Subject: Blasting robot for our side walls

Hello,

We run blast rooms on our customers' sites and build most of our own equipment. Blasters still stand inside with a hose. We want a rail-mounted abrasive blasting robot arm that works from the side wall. We expect to build 20 a year. It should be a middle-priced machine that our own fitters can build, erect and repair. Any limb must come off without rewiring.

A room is 9 m long with 3.6 m of clear height, and the rails should run its full length. They can bolt with M16 to five wall columns, 2.15 m apart, which carry 1.8 t in all. The floor lies deep in spent grit.

The work's side stands 2.5 m out from the column faces, and we blast from about 350 mm. At that distance the nozzles must cover heights from 1.1 to 2.3 m, tilted no more than 40° from level. They must also turn 90° to either side for end faces. We need 4.5 m of travel at 300 mm/s.

The robot carries two nozzles with 13 mm bore and 1 1/4 NPSM thread, at 8 bar. Their hoses are 32 mm inside and 48 mm outside, and come from couplings on the floor. Allow 25 kg for nozzles, holders and filled hose, and 200 N of recoil from each nozzle.

Supply is 400 V three-phase, with 3.35 kW for the motors. The control cabinet stands outside the room and isn't part of this job. Everything electrical inside must be IP65, and nothing that moves may depend on staying clean. If power fails, the arm must stay where it is.

Please tell us what you propose, and where it is tight.

Regards,
Equipment manager

## Design

**What the wall, the work and the nozzles ask**

At 350 mm from the work, the nozzle tips run 2.15 m out from the columns. The shoulder sits 754 mm out and 1772 mm up, near the middle of the band. The farthest tip position is then √(1396² + 672²) = 1549 mm away, at the bottom of the band.

The load cases are:
- 25 kg at the guns
- 400 N of recoil, along the forearm or, with the guns turned, along the rail
- one nozzle blowing alone
- the carriage running into its end stop at 300 mm/s

Grit is the load that never stops. It decides most of what follows.

**Choices that grit and leverage settle**

| Choice | Taken | Alternative | Why the alternative loses |
|---|---|---|---|
| Guidance | main rail, with a second rail above it | one rail | The stretched arm alone tips the carriage with an estimated 1.9 kN m. Across a 60 mm rail head that is 32 kN; over 909 mm between roller levels it is 2.1 kN |
| Height motion | two parallel rotary joints | vertical slide | 1.2 m of open slideway in grit; a joint needs only a ring seal |
| Travel drive | tyred wheel | rack and pinion | open teeth pack with grit |
| Wrist | axis square to the forearm's underside | cross shaft | it repeats the elbow's motion and can't aim sideways |
| Blast hoses | free arch outside the arm | inside the arm | two 48 mm hoses would fill the boxes where the motors lie |

**Rails and carriage**

The main rail is a 200 × 200 × 6 tube with a web and a 60 × 30 head. With 7 kN midway between columns it sags 7000 × 2150³ / (48 × 210 000 × 29.2 × 10⁶) = 0.24 mm. The upper rail is a tube on a channel that opens downward, so its rollers run out of the falling grit.

With frame and shoulder included, I estimate 3 kN on each roller level. It always presses the front rollers. The rear four are keepers with 2 mm of gap, so unmachined stock can't wedge them. Eccentric bushes set the frame plumb.

**Making a wheel grip dusty steel**

Recoil, drag and acceleration need about 1.15 kN (estimate). The drive wheel carries 3.0 kN, and at a friction of 0.3 that grips with only 0.9 kN. So a sprung lever presses a roller up under the head: 750 N × 270 / 80 = 2.5 kN. Grip becomes 0.3 × 5.5 = 1.65 kN.

A friction wheel can still creep. An undriven steel wheel at the other end therefore turns the position encoder, and inductive switches give home and limits.

**Arm geometry**

The elbow lies 724 mm from the shoulder and the tips 903 mm from the elbow, 1627 mm in all. The forearm hangs on a single lug on the arm's far side, and its box starts 190 mm past the elbow. That clears the elbow case and gives 240° of swing. The forearm's middle runs 51 mm beside the shoulder's output face, so the arm's weight tilts the output bearing little.

An in-line shoulder motor would stick out 250 mm sideways. A small worm gearbox turns it upright, under a hood.

**Torque at each axis**

| Axis | Needs | Gearing and rating | Motor |
|---|---|---|---|
| Travel | 1.15 kN (estimate) | 80:1 worm; 1.5 kN, 1.9 at peak, of which a dusty rail takes 1.65 | 1 kW |
| Shoulder | 1200 N m (estimate); the payload alone is 25 × 9.81 × 1.49 = 365 | 7.5 × 121 = 907.5:1; 1225 N m | 1.2 kW, 2720 rpm at 18°/s |
| Elbow | 400 N m (estimate); payload 189, recoil 400 × 0.122 = 49 | 7.5 × 81 = 607.5:1; 412 N m | 750 W, 2430 rpm at 24°/s |
| Gun swing | 200 × 0.0725 = 14.5 N m with one nozzle blowing, plus hose drag | 100:1 strain wave; 80 N m | 400 W, 2000 rpm at 120°/s |

The reducers set the ratings of shoulder and elbow. Their own main bearings carry the next link. With the guns turned, recoil tilts them by 400 × 1.47 = 588 N m at the shoulder and 299 at the elbow; the makers' limits for this are still to be checked. At both joints the worm gearbox rides on the reducer's input shaft, and a torque arm with a rubber bush holds it, so no gear mesh depends on a welded face.

Every motor has a spring brake. At the shoulder it holds 4 × 907.5 = 3630 N m before losses, three times the load.

**Pieces, materials and processes at 20 a year**

No press or casting tool pays at this volume. Cut plate, stock tube and welding do most of the work, and machining is kept to seats, shafts and small parts.

| Pieces | Material | Process | What it asks of the shape |
|---|---|---|---|
| Rails, frame tubes | S235 | sawn | square ends; vent holes where welding closes a tube |
| Rail head, web, guide channel | S355 | stock lengths | splices staggered, welded on site, dressed flush |
| Travel beam | S235 | laser, welded | flat plates; bought bearing units that align themselves |
| Shoulder case, upper arm, forearm | S355 and S235 | laser or flame cut, rolled or bent, welded | thick plate where a reducer sits; seats milled after welding |
| Column | S355 | laser, straightened after welding | the frame is too large for the mill |
| Hoods | DC01 sheet, with S235 frames, feet and sills | laser, bent, welded | flat rims for foam gaskets |
| Idle wheel, output disc | C45 | turned | the wheel's tread is hardened and ground |
| Axles, gun hub | 42CrMo4 | turned | ground where bearings or seals run |
| Yoke | S355 | milled from flat bar | a slit clamp for each nozzle |
| Nozzle holders | aluminium 6061-T6 | turned | grooves and pointed screws grip the hose |

Motors, gearboxes, reducers, the tyred wheel, bearings, track rollers, seals, encoder, switches, trolleys, connectors and nozzles are bought.

**Keeping grit out**

Shoulder and elbow have a lip seal behind a felt ring. At the gun hub, grit must first turn two corners behind a guard plate. Rubber scrapers wipe the rail head ahead of the guide rollers.

**Cables and hoses**

Three 16 mm cables hang in loops from trolleys under the main rail. A steel tow rope goes taut before they do. The loops limit travel to 5.06 m.

On the carriage, a junction box shares the cables out. The arm's leads end in plugs on the outside of each link, so each comes off without rewiring.

The blast hoses pass between four rollers under the frame and arch freely to the guns. Their bend limits the gun swing to 100° each way.

**Erection and service**

1. Weld the rails to their brackets, level them, dress the splices and run the cable trolleys onto their track.
2. Build the beam with wheels and travel drive, bolt the frame to it, fit the junction box, and run the carriage on from the rail's end, for which that end of the room must be open. Please tell us whether it is.
3. Fit the end stops, connect the festoon cables and close the junction box.
4. Bolt on the shoulder, upper arm and forearm, each with its drive already inside.
5. Plug in the leads and fit the hoses.

The drive wheel lifts out through a hatch with the robot on its rails. The shoulder hood's side unscrews to reach the motor plug.

**Check against the brief**

| Target | Verdict |
|---|---|
| Heights 1.1 to 2.3 m at 2.5 m | met: 0.94 to 2.61 m by reach |
| Tilt up to 40° | met: 34° down to 8° up over the band; at the top the arm stands 53° above level, of 57° |
| 90° to either side | met: 100° |
| Travel 4.5 m, rails 9 m | met: 5.06 m, 9 m |
| 300 mm/s | met: 1830 rpm / 80 on a 250 mm wheel |
| 25 kg and 400 N | to be tested; the estimates lie just inside the ratings. Before release, sum the moments from the real masses; if they exceed the ratings, larger reducers are needed |
| Clear height 3.6 m | met: highest sweep 3.26 m, with the guns swung |
| 1.8 t on the columns | met in all: 1.55 t with rails. The column beside the carriage bears more than its fifth; what may one carry? |
| 3.35 kW, 400 V | met: 1.0 + 1.2 + 0.75 + 0.4 |
| IP65 | bought electrics met; hood gaskets to be tested |
| Nothing depends on staying clean | to be tested: wheels and lower guide rollers run behind scrapers and the upper ones inside the channel, but all in dust |
| Nozzles and hoses as given | met in size; the hoses' grip at 8 bar is to be tested |
| M16 to five columns | met: a plate for each rail on every column, 2.15 m apart, with 18 mm slots |
| Arm stays put without power | met by brake torque: shoulder as above, elbow 3.2 × 607.5 = 1944 N m for 400, guns 1.5 × 100 = 150 for 14.5 plus hose drag; the tyre grips 1.65 kN against 0.4 of recoil |
| Limbs off without rewiring | met; cable clips and earth straps are unscrewed |
| Your own fitters | open: seats are milled after welding; have you a mill for the upper arm? |
| Middle price | not costed; parts and shop hours must be priced for 20 a year |

**Where it is tight**

- Shoulder and elbow have only 2 to 3% between estimated load and rating. A heavier hose uses that up.
- The lower shoulder buffer can give only 2.7 mm before the arm reaches the column, so it must be renewed after a full-speed crash. That it stops the arm in time isn't shown: work out the crash energy, and change the stop if it doesn't.
- Swung right down, the arm has only 5 mm of side room to the ends of the level hose rollers. The welding tolerances must still be added up against it.
- The controller must keep forearm and guns 100 mm clear of carriage, rails, wall and floor, because the joint stops alone don't. The cabinet is yours, so please confirm that it can.

design.py (build123d, millimetres) builds the pieces and their assembly, and ends with product, the parts list, where each made piece names the folder of its shop programs. Its other words: bodies: what moves as one, the first standing still; joins: how the copies of a body hold; joints: a tree, each at 0 in the pose drawn; stops: copies that meet at the end of a range; couples: gears, screws, belts and cables; followers: pushed along until they touch; springs: their two ends; cables: drawn only; order: each copy with the way it comes from, and how far; show: about six seconds of the product at work; stands: false if it is held, hung or bolted down; mounted: what a wall, door or bench holds; yearly: how many are made in a year; spec: the ratings, loads, sizes and flows of such a product; drives: what moves each axis; tools: tool points with their payload. Part 1 of 6:

FILE: design.py
"""Four-axis side-wall blasting robot: travel X, shoulder S, elbow T and gun swing W, with nine metres of its rails."""

import math
from collections import namedtuple
from functools import cache

from build123d import *


# ---------------------------------------------------------------- standards
PITCH = {3: 0.5, 4: 0.7, 5: 0.8, 6: 1.0, 8: 1.25, 10: 1.5, 12: 1.75, 20: 1.5}
CLEAR = {3: 3.4, 4: 4.5, 5: 5.5, 6: 6.6, 8: 9, 10: 11, 12: 13.5, 16: 18}
COUNTERBORE = {8: (15, 8.5), 10: (18, 11)}
KEY = {14: (5, 5, 3), 18: (6, 6, 3.5), 19: (6, 6, 3.5), 22: (6, 6, 3.5), 28: (8, 7, 4), 35: (10, 8, 5)}  # DIN 6885: width, height, depth in the shaft
LEAD_IN = 0.5
EDGE_BREAK = 0.2  # on cut edges that a hand meets, where the piece is too large to tumble
SLIP = 0.02  # off a shaft that slides into its hub
PILOT = 0.05  # off a spigot
WELD_PLAY = 0.4  # off what fits into or over a weldment
FLAME_CORNER = 1.5  # a plate stands so far off the inside corner of a flame cut; the weld fills the gap
VENT = 6  # in every tube that welding closes
GLAND = 20  # M20 x 1.5
DOWEL = 10
PORT_THREAD = 14
GASKET_T, GASKET_SQUEEZE = 2, 0.3  # rubber, under the covers
FOAM_T, FOAM_GAP = 3, 2  # closed-cell foam under the hoods, free and squeezed
HOOD_SPACER_D = 10  # in the foam, round each screw
END_WASHER = (9, 38, 6)  # countersunk
PAD_BUFFER_D, PAD_BUFFER_T = 25, 6  # on the stops of shoulder and elbow

# ---------------------------------------------------------------- rails
RAIL_START, RAIL_LENGTH = -6965, 9000  # the length of the room
RAIL_END = RAIL_START + RAIL_LENGTH
STOCK_LENGTH, WEB_LAP, HEAD_LAP = 6000, 200, 280  # each rail is a stock length and one or two extensions; each layer laps the splice of the one that carries it
TUBE_SPLICE = RAIL_END - STOCK_LENGTH
WEB_SPLICE, HEAD_SPLICE = TUBE_SPLICE + WEB_LAP, TUBE_SPLICE - HEAD_LAP
HOME_SPLICE = HEAD_SPLICE + STOCK_LENGTH  # the tyre and the pinch roller stay on one length of the head
RAIL_Y, RAIL_TOP = 355, 2010
HEAD_W, HEAD_H = 60, 30
WEB_T, WEB_H = 15, 80
WEB_Y = RAIL_Y - 5  # set forward: behind its 8 mm fillet, 19.5 of the head's underside are the pinch roller's track
RAIL_BEAM, RAIL_BEAM_WALL = 200, 6
RAIL_BEAM_Z = RAIL_TOP - HEAD_H - WEB_H - RAIL_BEAM / 2
UPPER_W, UPPER_H, UPPER_Y = 120, 50, 275
GUIDE_H, GUIDE_WALL, GUIDE_TOP = 60, 8, 2955  # a channel under the upper rail, as wide as that and open downward: the rollers run inside it, out of the grit
UPPER_Z = GUIDE_TOP + UPPER_H / 2
SETTING_X, SETTING_HOLE = -4300, 16  # here a hexagon key reaches down to the upper rollers' bolts
TRACK_W, TRACK_H, TRACK_WALL, TRACK_Y, TRACK_Z = 30, 50, 3, 300, 1499
TRACK_POST, TRACK_POST_PITCH, TRACK_POST_FIRST, TRACK_POST_END = 30, 1450, 355, 70
TRACK_POST_X = [RAIL_START + TRACK_POST_END, *(TRACK_POST_FIRST + k * TRACK_POST_PITCH for k in (-4, -3, -2, 0)), RAIL_END - TRACK_POST_END]
TRACK_LUG_W, TRACK_LUG_H, TRACK_LUG_T = 18, 22, 10  # holds the track off its post, so that the trolleys' flanges pass
TRACK_POST_Y, TRACK_POST_Z = TRACK_Y + TRACK_W / 2 + TRACK_LUG_T + TRACK_POST / 2, TRACK_Z - TRACK_LUG_H / 2 - 5
TUBE_WALL, LIGHT_WALL, RAIL_CAP_T = 5, 4, 4
WALL_Y = 570  # face of the wall columns
BRACKET_T, BRACKET_PITCH = 12, 2150
BRACKET_X = [RAIL_START + RAIL_LENGTH / 2 + k * BRACKET_PITCH for k in range(-2, 3)]
BRACKET_Y = WALL_Y - BRACKET_T
WALL_PLATE_W, WALL_PLATE_H, WALL_PLATE_Z = 190, 450, 1665
STRUT_W, STRUT_D, STRUT_REACH, STRUT_ANGLE = 80, 40, 250, 45  # its lower face meets the rail beam so far out from the wall plate
RAIL_STUB_H = 120  # ties the beam back to the wall plate, above the strut
UPPER_PLATE_W, UPPER_PLATE_H, UPPER_PLATE_Z = 220, 130, 3017
WALL_SLOT = 30
TRAVEL = (-5000, 60)  # from near the home end, as far as the festoon's loops reach
STOP_LEG, STOP_POST, STOP_FOOT, STOP_HOLES = 120, 35, 25, (62, 100)
FLAG_W, FLAG_H, FLAG_T, FLAG_Z = 140, 150, 12, 1892
SOCKET_PLATE_W, SOCKET_PLATE_H, SOCKET_PLATE_T, SOCKET_Z, WALL_SOCKET_H = 150, 200, 8, 1390, 64
TROLLEY_X = (435, 500, 565, 635, 725, 820, 915, 1005, 1425)
SADDLE_TROLLEYS = (1, 4, 5, 7, 8)  # these carry the three feed cables; the others carry only the tow rope
SLANTED_TROLLEYS, SADDLE_SLANT = (5, 8), 45  # their hangers slant so far toward home, which gives two saddles room side by side
TROLLEY_SHARE = (0.91, 0.91, 0.65, 0.65, 0.42, 0.42, 0.23, 0.001)  # of the carriage's travel; the last trolley is a spare
TROLLEY_L, TROLLEY_PLAY = 48, 1.5  # the play lets grit pass under its wheels
ROPE_D, ROPE_Y, ROPE_Z, ROPE_HOLE, ROPE_CLAMP = 3, 266, TRACK_Z - 15, 7, 10  # the trolleys' tow rope
SADDLE_DROP, SADDLE_SEAT = 94, 48  # to the cables' middle, and the radius that they lie on: three diameters
SADDLE_RIM, SADDLE_RIM_T = 65, 3  # behind the cables; two rims meet while the cables are still 2 apart

# ---------------------------------------------------------------- ladder frame
FRAME_Z, FRAME_H, FRAME_W, UPRIGHT = 1300, 1550, 740, 100
UPRIGHT_X = (FRAME_W - UPRIGHT) / 2
CAP, CAP_T = 112, 6
RUNG_H, RUNG_D, RUNG_LENGTH = 160, 80, FRAME_W - 2 * UPRIGHT
RUNG_Y = UPRIGHT - RUNG_D / 2
BOTTOM_RUNG_Z, MIDDLE_RUNG_Z = 1435, 2164
COLUMN_W, COLUMN_H, COLUMN_T, COLUMN_Z = 216, 830, 20, 1800
TOP_RUNG_D, TOP_RUNG_H, TOP_RUNG_LENGTH, TOP_RUNG_FRONT, TOP_RUNG_Z, TOP_CAP_T = 120, 80, 1022, 215, 2793, 4
STUB_W, STUB_H, STUB_Z = 80, 100, 2160
GUSSET_T, GUSSET_NOSE, TOP_GUSSET, STUB_GUSSET = 8, 8, 210, 75
FLANGE_W, FLANGE_H, FLANGE_T = 250, 260, 20
FLANGE_BOLTS = [(x, z) for x in (-86, 86) for z in (-104, 0, 104) if x > 0 or z]  # of the right plate; none behind the middle rung
PAD_L, PAD_T, ROLLER_PLATE_L, ROLLER_PLATE_T = 260, 20, 190, 25  # both as deep as the top rung, and flush with its end
ROLLER_PLATE_X, PAD_Z = TOP_RUNG_LENGTH / 2 + TOP_CAP_T - ROLLER_PLATE_L / 2, TOP_RUNG_Z + TOP_RUNG_H / 2
PAD_BOLTS = [(x, y) for x in (-78, 78) for y in (-42, 42)]
HANGER_X, HANGER_Y, HANGER_D, HANGER_T = 178, 45, 30, 12
# Both hoses run between four rollers: two level ones on the hanger, and behind them two upright ones on the rung
HOSE_ROLLER_D, HOSE_ROLLER_L, HOSE_ROLLER_NECK, HOSE_ROLLER_STUD = 30, 100, 4, 10
HANGER_DROPS, SIDE_ROLLER_X, SIDE_ROLLER_Y = (17, 102), 68, 77
ARM_PASS = 5  # swung right down, the upper arm passes this far beside the hoses and the ends of the level rollers
CABLE_BAR_L, CABLE_BAR_H, CABLE_BAR_T, CABLE_BAR_X, CABLE_BAR_Z = 150, 20, 15, 62, 1845
PUSHER_L, PUSHER_W, PUSHER_T, PUSHER_X, PUSHER_Z = 178, 20, 15, 212, 1490  # behind the bottom rung

# ---------------------------------------------------------------- travel beam, wheels and rollers
BEAM_L, BEAM_D, BEAM_H, BEAM_Z = 2040, 150, 290, 2165
BEAM_FRONT, BEAM_BACK = RAIL_Y - BEAM_D / 2, RAIL_Y + BEAM_D / 2
BEAM_BOTTOM, BEAM_TOP = BEAM_Z - BEAM_H / 2, BEAM_Z + BEAM_H / 2
BEAM_SIDE_T, BEAM_END_T, BEAM_LID_T, BEAM_FLOOR_T, BEAM_FLOOR_L, BEAM_EAVE = 12, 15, 8, 6, 1460, 3
WHEEL_D, WHEEL_W, WHEEL_HUB_D, WHEEL_HUB_L, WHEEL_X = 250, 50, 70, 90, 870
TYRE_BORE, TYRE_W, TYRE_SINK = 200, 50, 1  # the load flattens the tyre by 1
IDLE_WHEEL_D, WHEEL_PLAY = WHEEL_D - 2 * TYRE_SINK, 0.3
AXLE_D, AXLE_Z, AXLE_HOLE, AXLE_L, WHEEL_KEY = 35, RAIL_TOP + IDLE_WHEEL_D / 2, 50, 242, 70
ENCODER_D, ENCODER_L, ENCODER_GAP, ENCODER_BORE, ENCODER_STUB, ENCODER_RING, TETHER_L, TETHER_T = 58, 50, 9, 12, 22, 26, 80, 1
UNIT_SQUARE, UNIT_BOLTS, UNIT_FLANGE, UNIT_RING, UNIT_RING_D, UNIT_GRUB = 117, 92, 16, (1.5, 44.4), 47, 39  # flange bearing unit UCF207
UNIT_RECESS, UNIT_RECESS_Z, UNIT_CAP_H = 72, 29, 23
POST_D, POST_L, POST_X, POST_Z, POST_WEB_T = 60, 210, 1125, 2022, 12
LOCK_SCREW_Z, LOCK_SCREW_L = 12, 25  # above the post's foot
ROLLER_D, ROLLER_BORE, ROLLER_W, ECCENTRIC, COLLAR_H, COLLAR_FLATS = 62, 25, 25, 2, 8, 32  # track roller NUTR2562
# The arm's weight lays the front rollers against the rail's head and the channel's front flange; the rear four are keepers, and stand clear.
KEEPER_GAP, ROLLER_WASHER_T = 2, 5
ECCENTRIC_TURN = math.degrees(math.asin(KEEPER_GAP / 2 / ECCENTRIC))
LOWER_ROLLER_Y, UPPER_ROLLER_Y = (HEAD_W + ROLLER_D + KEEPER_GAP) / 2, (UPPER_W - 2 * GUIDE_WALL - ROLLER_D - KEEPER_GAP) / 2
UPPER_ROLLERS = [(side * 36, side * UPPER_ROLLER_Y) for side in (-1, 1)]
UPPER_COLLAR_H = 20  # lifts the roller into the channel; a spanner reaches its flats under the flange
HOOK_D, HOOK_T, HOOK_HUB = 80, 6, 11
BUFFER_PLATE_H, BUFFER_D, BUFFER_L, BUFFER_Z = 190, 40, 40, 2095
NOSE_X = POST_X + POST_D / 2 + POST_WEB_T
NOSE_COVER_T = 4
BUFFER_TIP = NOSE_X + BUFFER_L
SCRAPER_W, SCRAPER_H, SCRAPER_T, SCRAPER_DROP, SCRAPER_GRIP = 100, 55, 6, 26, 0.5  # above and below the rail's top
SCRAPER_SCREWS, SCRAPER_Z, SCRAPER_LIP, STRIP_H, STRIP_T = 60, 32, 5, 44, 4
SLEEVE_D, SLEEVE_L = 9, 5
LIFT_W, LIFT_H, LIFT_T, LIFT_X, LIFT_Y, LIFT_EYE = 225, 105, 15, 95, 375, 40
SWITCH_X, SWITCH_PITCH, SWITCH_Z, SWITCH_ANGLE, SWITCH_D = -200, 60, 2030, (50, 50, 5), 18  # west limit, east limit, home
SWITCH_GAP, SWITCH_LEAD = 3, 40  # a limit trips this far before its buffer touches
SWITCH_Y = RAIL_Y + (RAIL_BEAM + FLAG_T) / 2

# ---------------------------------------------------------------- travel drive
GEARBOX_Y, GEARBOX_W, GEARBOX_HUB, GEARBOX_BORE, GEARBOX_CENTRES, GEARBOX_FACE, GEARBOX_PCD, GEARBOX_RATIO = 165, 112, 120, 28, 75, 112, 115, 80
DRIVE_KEY, AXLE_WASHER_T = 90, 6
TORQUE_EYE, TORQUE_T = (115, -73), 6
SHIELD_LEFT, SHIELD_RIGHT, SHIELD_FRONT, SHIELD_BACK, SHIELD_CHAMFER = 755, 1362, 85, 252, 22
SHIELD_Z, SHIELD_H, SHIELD_T = 2030, 309, 3
SHIELD_SCREWS = [(-50, 0), (50, 0), (0, GEARBOX_CENTRES)]
REST_X, REST_L, REST_LEG, REST_ARM, REST_T, REST_PLAY = 775, 175, 30, 18, 8, 2
HATCH_X, HATCH_L, HATCH_W, HATCH_T, HATCH_EDGE = 825, 350, 98, 4, 18  # the opening over the drive wheel
HATCH_SCREWS = [(x, y) for x in (-90, 160) for y in (-56, 56)]
# A sprung lever presses a roller under the rail's head with 2.5 kN, which the tyre gets on top of the carriage's weight.
PINCH_D, PINCH_W, PINCH_BORE, PINCH_RACE, PINCH_STUD, PINCH_SHOULDER = 62, 15, 25, 42, 20, 6  # track roller LR205, wholly under the head
PINCH_Z = RAIL_TOP - HEAD_H - PINCH_D / 2
LEVER_Y, LEVER_T, LEVER_H, LEVER_TAIL, LEVER_SHORT, LEVER_LONG = 389, 20, 62, 24, 80, 270  # from the pivot to the roller, and to the rod
PIVOT_X, PIVOT_D, PIVOT_PLAY, PIVOT_TAB = WHEEL_X + LEVER_SHORT, 25, 0.5, 70
# The lever's bush reaches under the head, toward the roller's plane: its edges bear 9 MPa
PIVOT_BUSH, BUSH_L, BUSH_PRESS, BUSH_SEAL = 40, 48, 0.06, (32, 4)
BUSH_COLLAR = BEAM_BACK - BEAM_SIDE_T - PIVOT_PLAY - LEVER_Y - LEVER_T
ROD_X, ROD_Y, ROD_D, ROD_L, ROD_HOLE = PIVOT_X - LEVER_LONG, LEVER_Y + LEVER_T / 2, 8, 220, 12
SPRING_WIRE, SPRING_D, SPRING_COILS, SPRING_FREE, SPRING_L, SPRING_SEAT_T = 5, 30, 12, 112, 90, 4  # 34 N/mm, 750 N

# Servo motors with a 24 V spring brake and a multi-turn absolute encoder
Servo = namedtuple("Servo", "square flange spigot pcd screw shaft shaft_l stator brake encoder")
TRAVEL_SERVO = Servo(130, 12, 110, 145, 8, 22, 55, 130, 45, 35)
SHOULDER_SERVO = Servo(80, 8, 70, 90, 6, 19, 35, 170, 45, 35)
ELBOW_SERVO = Servo(80, 8, 70, 90, 6, 19, 35, 105, 45, 35)
WRIST_SERVO = Servo(60, 7, 50, 70, 5, 14, 30, 75, 35, 30)
SPIGOT_H, MOTOR_KEY, SOCKET_D, SOCKET_H, SOCKET_IN, PLUG_H, PLUG_L, PANEL_H = 3, 20, 20, 10, 20, 15, 45, 18

# Cycloidal reducers of sizes 125 and 42; lengths are measured back from the output face
# Their screws stand on even circles
Reducer = namedtuple("Reducer", "output body flange seat length pcd screw count out_pcd out_count ratio gap")  # gap: from its back to the middle of the worm gearbox
SHOULDER_REDUCER = Reducer(160, 184, 221, 31, 75, 203, 8, 16, 128, 18, 121, 40)
ELBOW_REDUCER = Reducer(118, 135, 159, 26, 65, 147, 6, 12, 92, 9, 81, 48)
REDUCER_NOSE, INPUT_D = 11, 18
FELT_T = 10  # squeezed to 8

# Shoulder and elbow each have a stock worm gearbox NMRV 040. It rides on the reducer's input shaft, and an arm on a pin takes its torque
CENTRES, WORM_RATIO, WORM_BOX_L, WORM_BOX_TOP, WORM_BOX_W, WORM_BOX_HUB, WORM_HUB_D, WORM_FACE, INPUT_KEY = 40, 7.5, 100, 71.5, 71, 78, 30, 75, 32
WORM_SIDE, WORM_SIDE_D, WORM_SIDE_PCD, WORM_SPIGOT = 36.5, 87, 75, 60  # its tapped side faces
WORM_TILT = 14  # so that each motor lies under its hood
TORQUE_PIN_D, TORQUE_PIN_L, ELBOW_PIN_L, TORQUE_PIN_R, TORQUE_EYE_D, TORQUE_BUSH_D, TORQUE_BUSH_LIP = 16, 104, 40, 125, 36, 24, 2

# ---------------------------------------------------------------- shoulder (u forward, w up, depth away from the near face)
SHOULDER_Y, SHOULDER_Z = -184, 1772
SHOULDER_RANGE, SHOULDER_OVERRUN = (-81, 79), 1  # the stops meet so far beyond the range
MOUNT_W, MOUNT_H, MOUNT_T, MOUNT_X = 214, 380, 15, 95
MOUNT_BOLTS = [(x, z) for x in (-MOUNT_X, MOUNT_X) for z in (-160, 0, 160)]
MOUNT_DOWELS = [(-MOUNT_X, -80), (MOUNT_X, 80)]
MOUNT_SLOT = 12  # the upper dowel stands in a slot that points at the lower one and takes up their pitch
MOUNT_SLOT_TILT = math.degrees(math.atan2(MOUNT_DOWELS[1][1], MOUNT_X))
CASE_FACE, CASE_W, CASE_NOSE, CASE_BACK, CASE_SEAT_T, CASE_WORM = 67, 146, 125, SHOULDER_Y + MOUNT_T, 40, 98
DECK, DECK_T, DECK_FRONT, DECK_EAVE = 155, 15, -20, 4  # DECK: from the axis to the case's top
MOTOR_WAY, FOOT_WAY = ((-124, -32), (56, 140)), ((-161, -38), (45, 138))  # through the deck and the hood's foot, in u and depth
PLATE = 6
SHEET = 2
CASE_WINDOW, CASE_WINDOW_R, CASE_COVER_T, CASE_COVER_LAP = ((-147, 77), (-77, 104)), (10, 70), 3, 16  # in the far cheek
CASE_COVER_SCREWS = [*((-155, w) for w in (-60, 14, 88)), *((u, w) for u in (-105, -20) for w in (-85, 112)), (62, -62), (85, 14), (62, 89)]
CASE_PORTS = [(-140, -120), (-140, 110)]  # they hold the seat on the mill, and are plugged
TOWER_TOP, TOWER_NOSE, TOWER_CHIN, TOWER_NECK, TOWER_FRONT = 633, 28, 431, 348, -36
TOWER_W, TOWER_SOCKET, TOWER_SIDE_T, FOOT_T, NUT_WAY = 140, (-15, 530), 3, 3, 17
TOWER_FOOT = DECK + FOAM_GAP + FOOT_T
TOWER_FLANGE_W, TOWER_FLANGE_T = 20, 5  # a frame behind the near side
TOWER_SCREW_W = [(TOWER_FOOT + TOWER_TOP) / 2 + k * 216 for k in (-1, 0, 1)]
TOWER_REAR_SCREWS = [(CASE_BACK + TOWER_FLANGE_W / 2, w) for w in TOWER_SCREW_W]
TOWER_FRONT_SCREWS = [(u - TOWER_FLANGE_W / 2, w) for u, ws in ((TOWER_FRONT, (TOWER_SCREW_W[0], TOWER_NECK)), (TOWER_NOSE, (TOWER_CHIN + 5, TOWER_SCREW_W[2])))
                      for w in ws]
TIE_RODS, TIE_ROD_D, TIE_ROD_L, TIE_ROD_SINK = [(-152, 127), (-50, 28)], 8, 496, 8  # u and depth; they hold the hood down
SHOULDER_STOP, SHOULDER_STOP_T, SHOULDER_STOP_BACK = 112, 35, [(88, 134), (58, 114)]  # along the arm, and out from its middle
DISC_D, DISC_T, DISC_PILOT, DISC_PILOT_H, COVER_D = 230, 15, 60, 4, 178

# ---------------------------------------------------------------- upper arm
ARM_ANGLE = 22  # below level
ARM_FACE, ARM_W, ARM_H, ARM_L = 130, 140, 150, 720
HUB_R, HUB_T, HUB_BORE, HUB_PCD, HUB_BOLTS = 122, 55, 170, 205, 8
HUB_SEAT = ARM_FACE - (CASE_FACE - CASE_WORM + SHOULDER_REDUCER.gap + SHOULDER_REDUCER.length + DISC_T)
ARM_ROOT, ARM_ROOT_T = 260, 15
ELBOW = (ARM_L, -ARM_H / 2)
ELBOW_RANGE, ELBOW_OVERRUN = (-112, 128), 2
ELBOW_R, ELBOW_LEAN, ELBOW_SEAT_T, ELBOW_SEAT_FROM, ARM_WORM = 90, 6, 20, 580, 50
ARM_TOP = ARM_H / 2 - FOAM_GAP - PLATE  # of the walls, under their rim
ELBOW_TIP = ARM_L + ELBOW_R / math.cos(math.radians(ELBOW_LEAN)) - (ARM_H / 2 + ARM_TOP) * math.tan(math.radians(ELBOW_LEAN))
ELBOW_WINDOW, ELBOW_COVER_D, ELBOW_COVER_PCD = 80, 120, 100
ELBOW_PORTS = [(596, 10), (765, 45)]  # they hold the seat on the mill, and are plugged
ELBOW_STOP, ELBOW_STOP_T, ELBOW_STOP_Z, ELBOW_STOP_BACK = 66, 45, 30, (130, 22)
HOOD_TOP, HOOD_RIDGE, HOOD_TOE, ROOF_T, ROOF_EAVE = 193, 467, 615, 3, 2
RIM_TAB, RIM_WINDOW = (240, 60), ((290, 775), (18, 108))  # u and depth
HOOD_SCREWS = [(249, 72), (249, 127), *((u, depth) for u in (655, 765) for depth in (12, 115))]
ARM_SOCKET = (405, 15)
# The leads of elbow and wrist are clipped beside the shoulder's axis and again on the arm, with a free loop between
ELBOW_LEAD_D, WRIST_LEAD_D, CLIP_TAB = 11, 9, 14
CASE_CLIPS, ARM_CLIPS = [(-30, 30), (-30, -22)], [(288, ARM_SOCKET[1]), (325, -25), (385, -25)]  # the elbow's first

# ---------------------------------------------------------------- forearm and wrist
FORE_ANGLE = 46  # below level
FORE_FACE, FORE_W, FORE_H, FORE_T = 95, 125, 120, 5
LUG_R, LUG_T, LUG_RECESS = 66, 20, 3
LUG_END, LUG_TAIL_H, LUG_TAPER = 262, 104, 40  # its tail laps the far side, and leaves a land for the fillets
FORE_ROOT, FORE_WALL_T, FORE_SEAM, KEEL_FROM, FORE_FLARE, FORE_END = 190, 12, 490, 535, 640, 807
BULKHEAD_T, BULKHEAD_WINDOW = 8, ((-35, 35), (-44, 2))
WRIST_H, WRIST_SKIRT = 164, 22
WRIST_SCREWS, WRIST_SLOT = [(697, -48), (785, -48)], 10
WRIST_SEAM, NOSE_PLAY, SKIRT_PLAY = 2, 3, 4  # the hood lies on the forearm's near side, and stands this far off behind, in front and on the far side
# Four screws from below draw the hood's sill down onto spacers; the foam between the sills takes up what two weldments stray
SILL_W, SILL_T, HOOD_SILL_T, SILL_FOAM_T, SILL_GAP, SILL_SPACER_D = 10, 3, 4, 10, 6.5, 12
SILL_WAY_FROM, SILL_WAY_W, SILL_WAY_D = 508, 68, 110
DRAW_SCREWS, DRAW_HOLE, DRAW_WASHER = [(u, side * 47.5) for u in (508, 786) for side in (-1, 1)], 8, (6.4, 16, 1.6)
BOX_FROM, BOX_TO, BOX_LOW, BOX_OUT, BOX_FLANGE, BOX_SOCKET = 295, 466, -40, 66, 20, (10, 48)
BOX_SCREWS = [(u, w) for u in (BOX_FROM - 9, BOX_TO + 9) for w in (-26, 46)]
PLUG_WINDOW = (375, 140, 56)  # middle, length, height
WAVE_BODY, WAVE_FLANGE, WAVE_PCD, WAVE_OUT, WAVE_OUT_PCD, WAVE_RATIO = 86, 107, 96, 67, 42, 100  # strain wave gear, size 25
WAVE_FACE, WAVE_SEAT, WAVE_FLANGE_T, WAVE_L = -66, 16, 12, 67  # its output face, and lengths back from there
BEVEL_BOX, BEVEL_FACE = 62, 60  # the bevel gearbox on top of it
GUN_U, GUN_DROP, GUN_PITCH, GUN_HUB_D, GUN_PILOT, GUN_PILOT_H = 738, 122, 145, 60, 25, 3
GUN_RANGE, GUN_OVERRUN = 100, 3  # each way: what the hoses' bend allows
GUN_PIN_D, GUN_PIN_L, GUN_PIN_R, GUN_PIN_H, GUN_STOP_R, GUN_STOP_T = 12, 50, 43, 11, (36, 56), 10
GUN_PIN_BORE = 7  # a slotted pin, drawn as fitted: 0.5 larger when free, it grips in the yoke whichever way up that stands
# Grit must turn two corners between the hub's collar and the guard, and pass a felt ring, before it meets the seal
GUN_COLLAR_D, GUARD_T, GUARD_GAP, GUN_FELT_D, GUN_FELT_T = 68, 3, 1, 77, 6
YOKE_L, YOKE_H, YOKE_RING, YOKE_EAR, YOKE_EAR_H, YOKE_SLIT, YOKE_SCREW, YOKE_R = 44, 44, 54, 117, 22, 2, 109, 10.5
WRIST_FLOOR = -WRIST_H / 2 + FORE_T
WRIST_SEAT_D, SEAL_D, SEAL_H = 108, 80, 8
NOZZLE_D, NOZZLE_BORE, NOZZLE_TIP, NOZZLE_THREAD, NOZZLE_PITCH, NOZZLE_THREAD_L = 38, 13, 895, 41.9, 2.209, 24  # 1 1/4 - 11.5 NPSM
HOLDER_D, HOLDER_L, HOLDER_END, HOSE_D, HOSE_BORE = 64, 90, 714, 48, 32
NOZZLE_CAP = 60  # from the tip to the groove in its jacket
NOZZLE_WASHER_D, NOZZLE_WASHER_T, WASHER_ROOM, WASHER_ROOM_D = 42.5, 6, 5, 42.1
HOSE_SEAT = NOZZLE_THREAD_L + WASHER_ROOM
HOSE_SCREW_ROWS, HOSE_SCREW_PILOT, HOSE_GROOVES, HOSE_GROOVE = (16, 36), 3.8, (6, 24, 44), (HOSE_D + 2, 4)  # from the mouth
CLAW_D, CLAW_Y, CLAW_PITCH = 84, -1300, 110  # the hoses end on the floor, at the middle of the travel

# ---------------------------------------------------------------- junction box
JUNCTION_W, JUNCTION_H, JUNCTION_D, JUNCTION_WALL, JUNCTION_LID = 400, 130, 80, 4, 4
JUNCTION_Z = 1407  # so low that a driver passes under the festoon track to every screw of the lid
JUNCTION_FEET, JUNCTION_FOOT_T = [(x, z) for x in (-212, 212) for z in (-36, 36)], 6  # outside the sealed room
LID_SCREWS = [(x, z) for x in (-193, 0, 193) for z in (-58, 58)]
BOARD_W, BOARD_H, BOARD_T, BOARD_X, BOARD_LIFT = 140, 90, 1.6, -112, 12
HEADER_H = 11
BOARD_HOLES = [(x, y) for x in (-64, 64) for y in (-39, 39)]
BRAKE_PLUGS, BRAKE_INLET = [(-39 + 26 * k, 36) for k in range(4)], (0, 3)  # on the board
SUPPLY_PLUG, SIGNAL_PLUG, SWITCH_PLUG_Y = (50, -29), (52, -12), -30
TERMINALS, TERMINAL_PITCH, TERMINAL_W, TERMINAL_H = 26, 5.2, 68, 48
STRIP_X, STRIP_L, STRIP_SCREWS, STRIP_LIFT = 52, TERMINALS * TERMINAL_PITCH, 150, 10
GLAND_Y = 50
FEED_D, FEED_Z, OUTLET_X, SWITCH_GLAND_X, TRAVEL_GLAND_X, EARTH_GLAND_X = 16, (-38, 0, 38), (-130, -95, -60), (-162, -142, -122), 30, (86, 106)
ENCODER_GLAND_Z, FRAME_EARTH_X = 26, 80
CLEAT_X, CLEAT_W, CLEAT_L, CLEAT_CAP, CLEAT_SCREWS = 250, 25, 104, 18, (-19, 19)

# ---------------------------------------------------------------- protective earth: screws of their own on bare pads
EARTH_SCREW, EARTH_WASHER, EARTH_LUG_T, EARTH_LUG_L, EARTH_LUG_H, EARTH_D = 6, (6.4, 11, 1), 1, 22, 4, 5  # leads of 6 mm2
RAIL_EARTH, COLUMN_EARTH_Z, CASE_EARTH, ARM_EARTHS, LUG_EARTH = (50, 1500), 1545, (95, -65), [(300, -56), (470, -50)], (150, -25)

# ---------------------------------------------------------------- ways to stand a piece: where its z points
UP, DOWN, FRONT, BACK = Rot(0, 0, 0), Rot(180, 0, 0), Rot(90, 0, 0), Rot(-90, 0, 0)
RIGHT = Plane.YZ.location
LEFT = Plane((0, 0, 0), (0, -1, 0), (-1, 0, 0)).location
ON_BASE, ON_TOP = (Align.CENTER, Align.CENTER, Align.MIN), (Align.CENTER, Align.CENTER, Align.MAX)
SIDES = (-1, 1)

# ---------------------------------------------------------------- frames of the links and drives
CASE = Pos(CASE_FACE, SHOULDER_Y, SHOULDER_Z) * LEFT
ARM = Pos(ARM_FACE, SHOULDER_Y, SHOULDER_Z) * Rot(ARM_ANGLE, 0, 0) * LEFT
FORE = ARM * Pos(*ELBOW, ARM_FACE - FORE_FACE) * Rot(0, 0, ARM_ANGLE - FORE_ANGLE)
SHOULDER_DRIVE = CASE * Plane((0, 0, CASE_WORM), (0, -1, 0), (0, 0, -1)).location  # x down, z toward the reducer
ELBOW_DRIVE = ARM * Pos(*ELBOW, ARM_WORM)
DRIVES = (SHOULDER_DRIVE, ELBOW_DRIVE)
WORM_BOXES = [drive * Rot(0, 0, -WORM_TILT) for drive in DRIVES]
WORMS = [box * Plane((0, CENTRES, 0), (0, -1, 0), (1, 0, 0)).location for box in WORM_BOXES]  # z along the worm, x toward the wheel
SHOULDER_OUT = SHOULDER_DRIVE * Pos(0, 0, SHOULDER_REDUCER.gap + SHOULDER_REDUCER.length)
DISC = SHOULDER_OUT * Rot(0, 0, ARM_ANGLE)
ELBOW_OUT = ELBOW_DRIVE * Pos(0, 0, ELBOW_REDUCER.gap + ELBOW_REDUCER.length)
APEX = FORE * Pos(GUN_U, 0, FORE_W / 2)
GUN = APEX * BACK  # z up the guns' axis
WAVE = GUN * Pos(0, 0, WAVE_FACE) * DOWN
BEVEL = GUN * Pos(0, 0, WAVE_FACE + WAVE_L + BEVEL_BOX / 2)
SILL = FORE * Pos(0, SILL_W, FORE_W / 2) * BACK  # x along the forearm, y toward its near side
GEARBOX = Pos(WHEEL_X, GEARBOX_Y, AXLE_Z) * FRONT
PIVOT = Pos(PIVOT_X, LEVER_Y + LEVER_T, PINCH_Z) * FRONT  # on the lever's back face
JUNCTION = Pos(0, UPRIGHT, JUNCTION_Z) * BACK
TRAVEL_MOTOR = GEARBOX * Pos(GEARBOX_FACE, GEARBOX_CENTRES, 0) * LEFT * Rot(0, 0, 90)
SHOULDER_MOTOR = WORMS[0] * Pos(0, 0, -WORM_FACE) * Rot(0, 0, 180)
ELBOW_MOTOR = WORMS[1] * Pos(0, 0, -WORM_FACE) * Rot(0, 0, 90)
WRIST_MOTOR = BEVEL * Pos(-BEVEL_FACE, 0) * RIGHT * Rot(0, 0, 180)


# ---------------------------------------------------------------- features
def circle_of(pcd, count, start=0.0):
    return [(pcd / 2 * math.cos(a), pcd / 2 * math.sin(a)) for a in (math.radians(start + 360 * k / count) for k in range(count))]


def square_of(pitch):
    return [(x * pitch / 2, y * pitch / 2) for x in SIDES for y in SIDES]


def shifted(points, x, y):
    return [(u + x, v + y) for u, v in points]


def holes(d, points=((0, 0),)):
    """Round holes in a sketch."""
    with Locations(*points):
        Circle(d / 2, mode=Mode.SUBTRACT)


def window(limits, radius):
    """A window with round corners in a sketch, between limits in x and y."""
    (left, right), (low, high) = limits
    with Locations((left, low)):
        RectangleRounded(right - left, high - low, radius, align=Align.MIN, mode=Mode.SUBTRACT)


def drilled(d, depth, face, points=((0, 0),)):
    """Holes from a face, against its z."""
    with Locations(*[face * Pos(*point) for point in points]):
        Cylinder(d / 2, depth, align=ON_TOP, mode=Mode.SUBTRACT)


def tapped(d, depth, face, points=((0, 0),)):
    """Blind threads; the core hole runs three pitches deeper."""
    drilled(d, depth, face, points)
    drilled(round(d - PITCH[d] + 0.01, 1), depth + 3 * PITCH[d], face, points)


def ports(thickness, face, points):
    """Holes for M10 plugs."""
    drilled(8.5, thickness, face, points)
    drilled(10, PORT_THREAD, face, points)


def counterbored(d, depth, face, points):
    drilled(CLEAR[d], depth, face, points)
    drilled(*COUNTERBORE[d], face, points)


def eased(d, face, point=(0, 0)):
    """The lead-in chamfer at the mouth of a bore."""
    with Locations(face * Pos(*point)):
        Cone(d / 2 - LEAD_IN, d / 2 + LEAD_IN, 2 * LEAD_IN, align=ON_TOP, mode=Mode.SUBTRACT)


def break_edges(piece, inside=False):
    """Round the outlines of its lowest and its highest face; with inside, round their openings too."""
    ends = piece.faces().filter_by(Plane.XY).sort_by(Axis.Z)
    chamfer([edge for face in (ends[0], ends[-1]) for edge in (face if inside else face.outer_wire()).edges()], EDGE_BREAK)


def break_strip_edges(piece):
    """Along both sides of a bent strip, and across its two ends."""
    flats = piece.faces().filter_by(GeomType.PLANE)
    sides = flats.filter_by(Plane.XY)
    ends = (flats - sides).sort_by(SortBy.AREA)[:2]
    chamfer(list(dict.fromkeys(edge for face in (*sides, *ends) for edge in face.edges())), EDGE_BREAK)


def block(x, y, z, mode=Mode.ADD):
    """A box between the limits x, y and z."""
    with Locations((x[0], y[0], z[0])):
        Box(x[1] - x[0], y[1] - y[0], z[1] - z[0], align=Align.MIN, mode=mode)


def boss(d, low, high, place=UP, mode=Mode.ADD):
    with Locations(place * Pos(0, 0, low)):
        Cylinder(d / 2, high - low, align=ON_BASE, mode=mode)


def key_outline(d, middle, length):
    width, _, depth = KEY[d]
    with BuildSketch(Plane((d / 2 - depth, 0, middle), (0, 0, 1), (1, 0, 0))) as outline:
        SlotOverall(length, width)
    return outline.sketch


def keyseat(d, middle, length):
    """DIN 6885 seat in a shaft along z, on its +x side."""
    extrude(key_outline(d, middle, length), KEY[d][1], mode=Mode.SUBTRACT)


def keyway_top(d):
    return d / 2 + KEY[d][1] - KEY[d][2] + 0.3


def keyway(d, low, high):
    """DIN 6885 keyway in a bore along z, on its +x side."""
    block((0, keyway_top(d)), (-KEY[d][0] / 2, KEY[d][0] / 2), (low, high), Mode.SUBTRACT)


def tube_section(w, h, wall, r=None):
    r = r or 2 * wall
    with BuildSketch() as section:
        RectangleRounded(w, h, r)
        RectangleRounded(w - 2 * wall, h - 2 * wall, r - wall, mode=Mode.SUBTRACT)
    return section.sketch


def angle_section(w, h, wall):
    with BuildSketch() as section:
        Polygon((0, 0), (w, 0), (w, wall), (wall, wall), (wall, h), (0, h), align=None)
    return section.sketch


def gusset_outline(leg):
    with BuildSketch() as outline:
        Polygon((0, 0), (leg, 0), (leg, GUSSET_NOSE), (GUSSET_NOSE, leg), (0, leg), align=None)
    return outline.sketch


Turned = namedtuple("Turned", "start outside bore", defaults=[()])  # steps of (diameter, length) along z


def contour(start, steps, inside=False):
    """(radius, z) along the steps, with a lead-in chamfer on every corner that stands out."""
    sign, z, points = -1 if inside else 1, start, []
    for k, (d, length) in enumerate(steps):
        for other, at, way in ((k - 1, z, 1), (k + 1, z + length, -1)):
            drop = sign * (d - steps[other][0]) / 2 if 0 <= other < len(steps) else LEAD_IN * 2
            if d and drop > 0:
                c = drop if drop < LEAD_IN + 0.1 else LEAD_IN
                points += [(d / 2 - sign * c, at), (d / 2, at + way * c)][::way]
            else:
                points.append((d / 2, at))
        z += length
    return [p for k, p in enumerate(points) if k == 0 or math.dist(p, points[k - 1]) > 1e-6]


def half_section(shape):
    length = sum(step[1] for step in shape.outside)
    inside = contour(shape.start, shape.bore or [(0, length)], inside=True)
    with BuildSketch(Plane.XZ) as section:
        Polygon(*contour(shape.start, shape.outside), *inside[::-1], align=None)
    return section.sketch


Strip = namedtuple("Strip", "start heading legs bends t width")  # the middle of the sheet: straight legs, and (angle, inside radius) between them


def folded(points, t, width, radius=None):
    """The strip whose right-hand face runs through the points."""
    radius = radius or t
    headings = [math.degrees(math.atan2(b[1] - a[1], b[0] - a[0])) for a, b in zip(points, points[1:])]
    angles = [(b - a + 180) % 360 - 180 for a, b in zip(headings, headings[1:])]
    setbacks = [0, *((radius + t * (a > 0)) * math.tan(math.radians(abs(a)) / 2) for a in angles), 0]
    legs = [math.dist(a, b) - setbacks[k] - setbacks[k + 1] for k, (a, b) in enumerate(zip(points, points[1:]))]
    start = Pos(*points[0]) * Rot(0, 0, headings[0]) * Pos(0, t / 2)
    return Strip((start.position.X, start.position.Y), headings[0], legs, [(a, radius) for a in angles], t, width)


def stations(strip):
    """Frames along a strip: for each leg its start and its end, and the middle of the bend that follows."""
    here, out = Pos(*strip.start) * Rot(0, 0, strip.heading), []
    for leg, (angle, radius) in zip(strip.legs, [*strip.bends, (0, 0)]):
        end, reach = here * Pos(leg, 0), math.copysign(radius + strip.t / 2, angle)
        middle, after = (end * Pos(0, reach) * Rot(0, 0, part) * Pos(0, -reach) for part in (angle / 2, angle))
        out.append((here, end, middle))
        here = after
    return out


def strip_section(strip):
    frames = stations(strip)
    with BuildSketch() as section:
        with BuildLine():
            for side in SIDES:
                face = [[(frame * Pos(0, side * strip.t / 2)).position for frame in row] for row in frames]
                for k, (start, end, middle) in enumerate(face):
                    if strip.legs[k]:
                        Line(start, end)
                    if k + 1 < len(face):
                        ThreePointArc(end, middle, face[k + 1][0])
            for frame in (frames[0][0], frames[-1][1]):
                Line(*[(frame * Pos(0, side * strip.t / 2)).position for side in SIDES])
        make_face()
    return section.sketch


# ================================================================ rails
def rail_tube(w, h, wall, length):
    with BuildPart() as tube:
        extrude(tube_section(w, h, wall), length)
        break_edges(tube)
    return tube.part


def make_rail_beam():
    return rail_tube(RAIL_BEAM, RAIL_BEAM, RAIL_BEAM_WALL, RAIL_END - TUBE_SPLICE)


def make_rail_beam_extension():
    return rail_tube(RAIL_BEAM, RAIL_BEAM, RAIL_BEAM_WALL, TUBE_SPLICE - RAIL_START)


def rail_cap(w, h, wall):
    """Closes a rail's tube against grit; it leaves half the wall free for the weld."""
    with BuildPart() as cap:
        with BuildSketch():
            RectangleRounded(w - wall, h - wall, 1.5 * wall)
            holes(VENT, [(0, 3 * wall - h / 2)])
        extrude(amount=RAIL_CAP_T)
    return cap.part


def make_rail_beam_cap():
    return rail_cap(RAIL_BEAM, RAIL_BEAM, RAIL_BEAM_WALL)


def make_upper_rail_cap():
    return rail_cap(UPPER_W, UPPER_H, LIGHT_WALL)


def rail_web(length):
    with BuildPart() as web:
        Box(WEB_T, WEB_H, length, align=ON_BASE)
        break_edges(web)
    return web.part


def make_rail_web():
    return rail_web(RAIL_END - WEB_SPLICE)


def make_rail_web_extension():
    return rail_web(WEB_SPLICE - RAIL_START)


STOP_X = [TRAVEL[0] - BUFFER_TIP, TRAVEL[1] + BUFFER_TIP]
STOP_BOLT_X = [x + side * hole for x, side in zip(STOP_X, SIDES) for hole in STOP_HOLES]


def rail_head(start, end):
    with BuildPart() as head:
        Box(HEAD_W, HEAD_H, end - start, align=ON_BASE)
        drilled(12, HEAD_H, Pos(0, HEAD_H / 2) * BACK, [(0, start - x) for x in STOP_BOLT_X if start < x < end])
        break_edges(head)
    return head.part


def make_rail_head():
    return rail_head(HEAD_SPLICE, HOME_SPLICE)


def make_rail_head_extension():
    return rail_head(RAIL_START, HEAD_SPLICE)


def make_rail_head_end():
    with BuildPart() as head:
        Box(HEAD_W, HEAD_H, RAIL_END - HOME_SPLICE, align=ON_BASE)
    return head.part


def make_upper_rail():
    return rail_tube(UPPER_W, UPPER_H, LIGHT_WALL, RAIL_END - TUBE_SPLICE)


SETTING_HOLES = [(side * UPPER_ROLLER_Y, RAIL_START - SETTING_X) for side in SIDES]


def make_upper_rail_extension():
    with BuildPart() as rail:
        extrude(tube_section(UPPER_W, UPPER_H, LIGHT_WALL), TUBE_SPLICE - RAIL_START)
        break_edges(rail)
        drilled(SETTING_HOLE, UPPER_H, Pos(0, UPPER_H / 2) * BACK, SETTING_HOLES)
    return rail.part


def channel_section():
    with BuildSketch() as section:
        Rectangle(UPPER_W, GUIDE_H, align=(Align.CENTER, Align.MIN))
        with Locations((0, GUIDE_WALL)):
            Rectangle(UPPER_W - 2 * GUIDE_WALL, GUIDE_H, align=(Align.CENTER, Align.MIN), mode=Mode.SUBTRACT)
    return section.sketch


def make_guide_channel():
    with BuildPart() as channel:
        extrude(channel_section(), RAIL_END - WEB_SPLICE)
        break_edges(channel)
    return channel.part


def make_guide_channel_extension():
    with BuildPart() as channel:
        extrude(channel_section(), WEB_SPLICE - RAIL_START)
        drilled(SETTING_HOLE, GUIDE_WALL, Pos(0, GUIDE_WALL) * BACK, SETTING_HOLES)
        break_edges(channel)
    return channel.part


def make_festoon_track():
    return rail_tube(TRACK_W, TRACK_H, TRACK_WALL, RAIL_END - TUBE_SPLICE)


def make_festoon_track_extension():
    return rail_tube(TRACK_W, TRACK_H, TRACK_WALL, TUBE_SPLICE - RAIL_START)


def make_track_post():
    """Hangs the festoon track from the rail beam."""
    with BuildPart() as post:
        extrude(tube_section(TRACK_POST, TRACK_POST, TRACK_WALL), RAIL_BEAM_Z - RAIL_BEAM / 2 - TRACK_POST_Z)
    return post.part


def make_track_lug():
    with BuildPart() as lug:
        with BuildSketch():
            Rectangle(TRACK_LUG_W, TRACK_LUG_H)
        extrude(amount=TRACK_LUG_T)
    return lug.part


def make_wall_plate():
    with BuildPart() as plate:
        with BuildSketch():
            RectangleRounded(WALL_PLATE_W, WALL_PLATE_H, 8)
            with GridLocations(WALL_PLATE_W - 56, WALL_PLATE_H - 70, 2, 2):
                SlotOverall(WALL_SLOT, CLEAR[16], rotation=90, mode=Mode.SUBTRACT)  # M16 into the wall column; the rail is levelled in the slots
        extrude(amount=BRACKET_T)
        break_edges(plate, inside=True)
    return plate.part


STRUT_L = STRUT_REACH / math.cos(math.radians(STRUT_ANGLE))  # along its lower face


def make_rail_strut():
    """Mitred at both ends: its foot is on the wall plate, its head under the rail beam."""
    with BuildPart() as strut:
        extrude(tube_section(STRUT_W, STRUT_D, LIGHT_WALL), STRUT_L)
        split(bisect_by=Plane(Pos(0, -STRUT_D / 2) * Rot(STRUT_ANGLE, 0, 0)), keep=Keep.TOP)
        split(bisect_by=Plane(Pos(0, -STRUT_D / 2, STRUT_L) * Rot(STRUT_ANGLE - 90, 0, 0)), keep=Keep.BOTTOM)
        drilled(VENT, LIGHT_WALL, Pos(0, -STRUT_D / 2, STRUT_D) * FRONT)
    return strut.part


def wall_stub(h, wall, length):
    with BuildPart() as stub:
        extrude(tube_section(STRUT_W, h, wall), length)
        drilled(VENT, wall, Pos(0, -h / 2, length / 2) * FRONT)
    return stub.part


def make_rail_stub():
    return wall_stub(RAIL_STUB_H, TUBE_WALL, BRACKET_Y - RAIL_Y - RAIL_BEAM / 2)


def make_upper_wall_plate():
    with BuildPart() as plate:
        with BuildSketch():
            RectangleRounded(UPPER_PLATE_W, UPPER_PLATE_H, 8)
            with GridLocations(UPPER_PLATE_W - 56, UPPER_PLATE_H - 56, 2, 2):
                SlotOverall(WALL_SLOT, CLEAR[16], rotation=90, mode=Mode.SUBTRACT)  # M16 into the wall column
        extrude(amount=BRACKET_T)
    return plate.part


def make_upper_rail_stub():
    return wall_stub(STRUT_D, LIGHT_WALL, BRACKET_Y - UPPER_Y - UPPER_W / 2)


def make_end_stop():
    """Takes the 6 kN of a carriage that runs into it at full speed."""
    with BuildPart() as stop:
        with BuildSketch() as outline:
            Polygon((0, 0), (STOP_LEG, 0), (STOP_LEG, STOP_FOOT), (STOP_POST, STOP_FOOT), (STOP_POST, STOP_LEG), (0, STOP_LEG), align=None)
            fillet(outline.vertices().sort_by_distance((STOP_POST, STOP_FOOT))[0], 10)
        extrude(amount=HEAD_W)
        drilled(CLEAR[12], STOP_FOOT, Pos(0, 0, HEAD_W / 2) * FRONT, [(x, 0) for x in STOP_HOLES])
    return stop.part


def make_switch_flag():
    with BuildPart() as flag:
        with BuildSketch():
            RectangleRounded(FLAG_W, FLAG_H, 5)
        extrude(amount=FLAG_T)
    return flag.part


SOCKET_PLATE_Z = TRACK_Z + TRACK_H / 2 + 10 - SOCKET_PLATE_H / 2
SOCKET_HOLES = [(x, z) for x in (-66, 66) for z in (-22.5, 22.5)]  # surface housing, size 24B


def make_socket_plate():
    with BuildPart() as plate:
        with BuildSketch():
            RectangleRounded(SOCKET_PLATE_W, SOCKET_PLATE_H, 8)
            holes(5, shifted(SOCKET_HOLES, 0, SOCKET_Z - SOCKET_PLATE_Z))
            holes(ROPE_HOLE, [(ROPE_Y - TRACK_Y, ROPE_Z - SOCKET_PLATE_Z)])
            holes(EARTH_SCREW, shifted([RAIL_EARTH], 0, -SOCKET_PLATE_Z))
        extrude(amount=SOCKET_PLATE_T)
    return plate.part


# ================================================================ ladder frame
def make_upright():
    with BuildPart() as upright:
        extrude(tube_section(UPRIGHT, UPRIGHT, TUBE_WALL), FRAME_H - 2 * CAP_T)
        drilled(VENT, TUBE_WALL, Pos(0, UPRIGHT / 2, 25) * BACK)
    return upright.part

def make_upright_cap():
    with BuildPart() as cap:
        with BuildSketch():
            RectangleRounded(CAP, CAP, 4)
        extrude(amount=CAP_T)
    return cap.part


def make_middle_rung():
    with BuildPart() as rung:
        extrude(tube_section(RUNG_D, RUNG_H, TUBE_WALL), RUNG_LENGTH)
        drilled(VENT, TUBE_WALL, Pos(0, -RUNG_H / 2, RUNG_LENGTH / 2) * FRONT)
    return rung.part


def make_bottom_rung():
    back = Pos(RUNG_D / 2, JUNCTION_Z - BOTTOM_RUNG_Z, RUNG_LENGTH / 2) * RIGHT
    with BuildPart() as rung:
        extrude(tube_section(RUNG_D, RUNG_H, TUBE_WALL), RUNG_LENGTH)
        drilled(VENT, TUBE_WALL, Pos(0, -RUNG_H / 2, RUNG_LENGTH / 2) * FRONT)
        drilled(HOSE_ROLLER_STUD, TUBE_WALL, Pos(SIDE_ROLLER_Y - RUNG_Y, -RUNG_H / 2, RUNG_LENGTH / 2 + HANGER_X) * FRONT, [(0, side * SIDE_ROLLER_X) for side in SIDES])
        drilled(5, TUBE_WALL, back, [(z, x) for x, z in JUNCTION_FEET])
        drilled(6, TUBE_WALL, back, [(z, CLEAT_X) for z in CLEAT_SCREWS])
    return rung.part


def make_column():
    with BuildPart() as column:
        with BuildSketch():
            Rectangle(COLUMN_W, COLUMN_H)
            holes(12, shifted(MOUNT_BOLTS, 0, SHOULDER_Z - COLUMN_Z))
            holes(DOWEL, shifted(MOUNT_DOWELS, 0, SHOULDER_Z - COLUMN_Z))
        extrude(amount=COLUMN_T)
        break_edges(column)
        tapped(EARTH_SCREW, 9, DOWN, [(FRAME_EARTH_X, COLUMN_Z - COLUMN_EARTH_Z)])
    return column.part


def make_top_rung():
    with BuildPart() as rung:
        extrude(tube_section(TOP_RUNG_D, TOP_RUNG_H, TUBE_WALL), TOP_RUNG_LENGTH)
        drilled(VENT, TUBE_WALL, Pos(TOP_RUNG_D / 2, 0, TOP_RUNG_LENGTH / 2) * RIGHT)
    return rung.part


def make_top_rung_cap():
    with BuildPart() as cap:
        with BuildSketch():
            RectangleRounded(TOP_RUNG_D, TOP_RUNG_H, 4)
        extrude(amount=TOP_CAP_T)
    return cap.part


def make_top_stub():
    length = TOP_RUNG_FRONT - UPRIGHT
    with BuildPart() as stub:
        extrude(tube_section(STUB_W, TOP_RUNG_H, TUBE_WALL), length)
        drilled(VENT, TUBE_WALL, Pos(-STUB_W / 2, 0, length / 2) * LEFT)
    return stub.part


def make_beam_stub():
    length = BEAM_FRONT - FLANGE_T - UPRIGHT
    with BuildPart() as stub:
        extrude(tube_section(STUB_W, STUB_H, TUBE_WALL), length)
        drilled(VENT, TUBE_WALL, Pos(-STUB_W / 2, 0, length / 2) * LEFT)
    return stub.part


def make_top_gusset():
    with BuildPart() as gusset:
        extrude(gusset_outline(TOP_GUSSET), GUSSET_T)
    return gusset.part


def make_gusset():
    with BuildPart() as gusset:
        extrude(gusset_outline(STUB_GUSSET), GUSSET_T)
    return gusset.part


def make_flange_plate():
    with BuildPart() as plate:
        with BuildSketch():
            RectangleRounded(FLANGE_W, FLANGE_H, 5)
            holes(CLEAR[12], FLANGE_BOLTS)
        extrude(amount=FLANGE_T)
    return plate.part


def make_roller_pad():
    with BuildPart() as pad:
        with BuildSketch():
            with Locations(((ROLLER_PLATE_L - PAD_L) / 2, 0)):
                RectangleRounded(PAD_L, TOP_RUNG_D, 4)
            holes(10, PAD_BOLTS)
        extrude(amount=PAD_T)
    return pad.part


def make_roller_plate():
    with BuildPart() as plate:
        with BuildSketch():
            RectangleRounded(ROLLER_PLATE_L, TOP_RUNG_D, 4)
            holes(CLEAR[10], PAD_BOLTS)
            holes(12, UPPER_ROLLERS)
        extrude(amount=ROLLER_PLATE_T)
    return plate.part


def make_hose_hanger():
    with BuildPart() as hanger:
        with BuildSketch():
            Rectangle(HANGER_D, HANGER_DROPS[1], align=(Align.CENTER, Align.MAX))
            with Locations((0, -HANGER_DROPS[1])):
                Circle(HANGER_D / 2)
            holes(HOSE_ROLLER_STUD, [(0, -drop) for drop in HANGER_DROPS])
        extrude(amount=HANGER_T)
    return hanger.part


def make_cable_bar():
    with BuildPart() as bar:
        with BuildSketch():
            Rectangle(CABLE_BAR_L, CABLE_BAR_H)
        extrude(amount=CABLE_BAR_T)
    return bar.part


def make_trolley_pusher():
    """Draws the trolleys out by their tow rope, and pushes them home."""
    with BuildPart() as bar:
        with BuildSketch():
            Rectangle(PUSHER_W, PUSHER_L)
            holes(ROPE_HOLE, [(0, ROPE_Y - UPRIGHT - PUSHER_L / 2)])
        extrude(amount=PUSHER_T)
    return bar.part


# ================================================================ travel beam
def beam_side_outline():
    with BuildSketch() as outline:
        Rectangle(BEAM_L - 2 * BEAM_END_T, BEAM_H)
        for side in SIDES:
            holes(AXLE_HOLE, [(side * WHEEL_X, AXLE_Z - BEAM_Z)])
            holes(12, shifted(square_of(UNIT_BOLTS), side * WHEEL_X, AXLE_Z - BEAM_Z))
    return outline.sketch


def make_beam_front():
    with BuildPart() as plate:
        extrude(beam_side_outline(), BEAM_SIDE_T)
        break_edges(plate)
        for side in SIDES:
            drilled(12, BEAM_SIDE_T, Pos(side * UPRIGHT_X, STUB_Z - BEAM_Z, BEAM_SIDE_T), [(side * x, z) for x, z in FLANGE_BOLTS])
    return plate.part
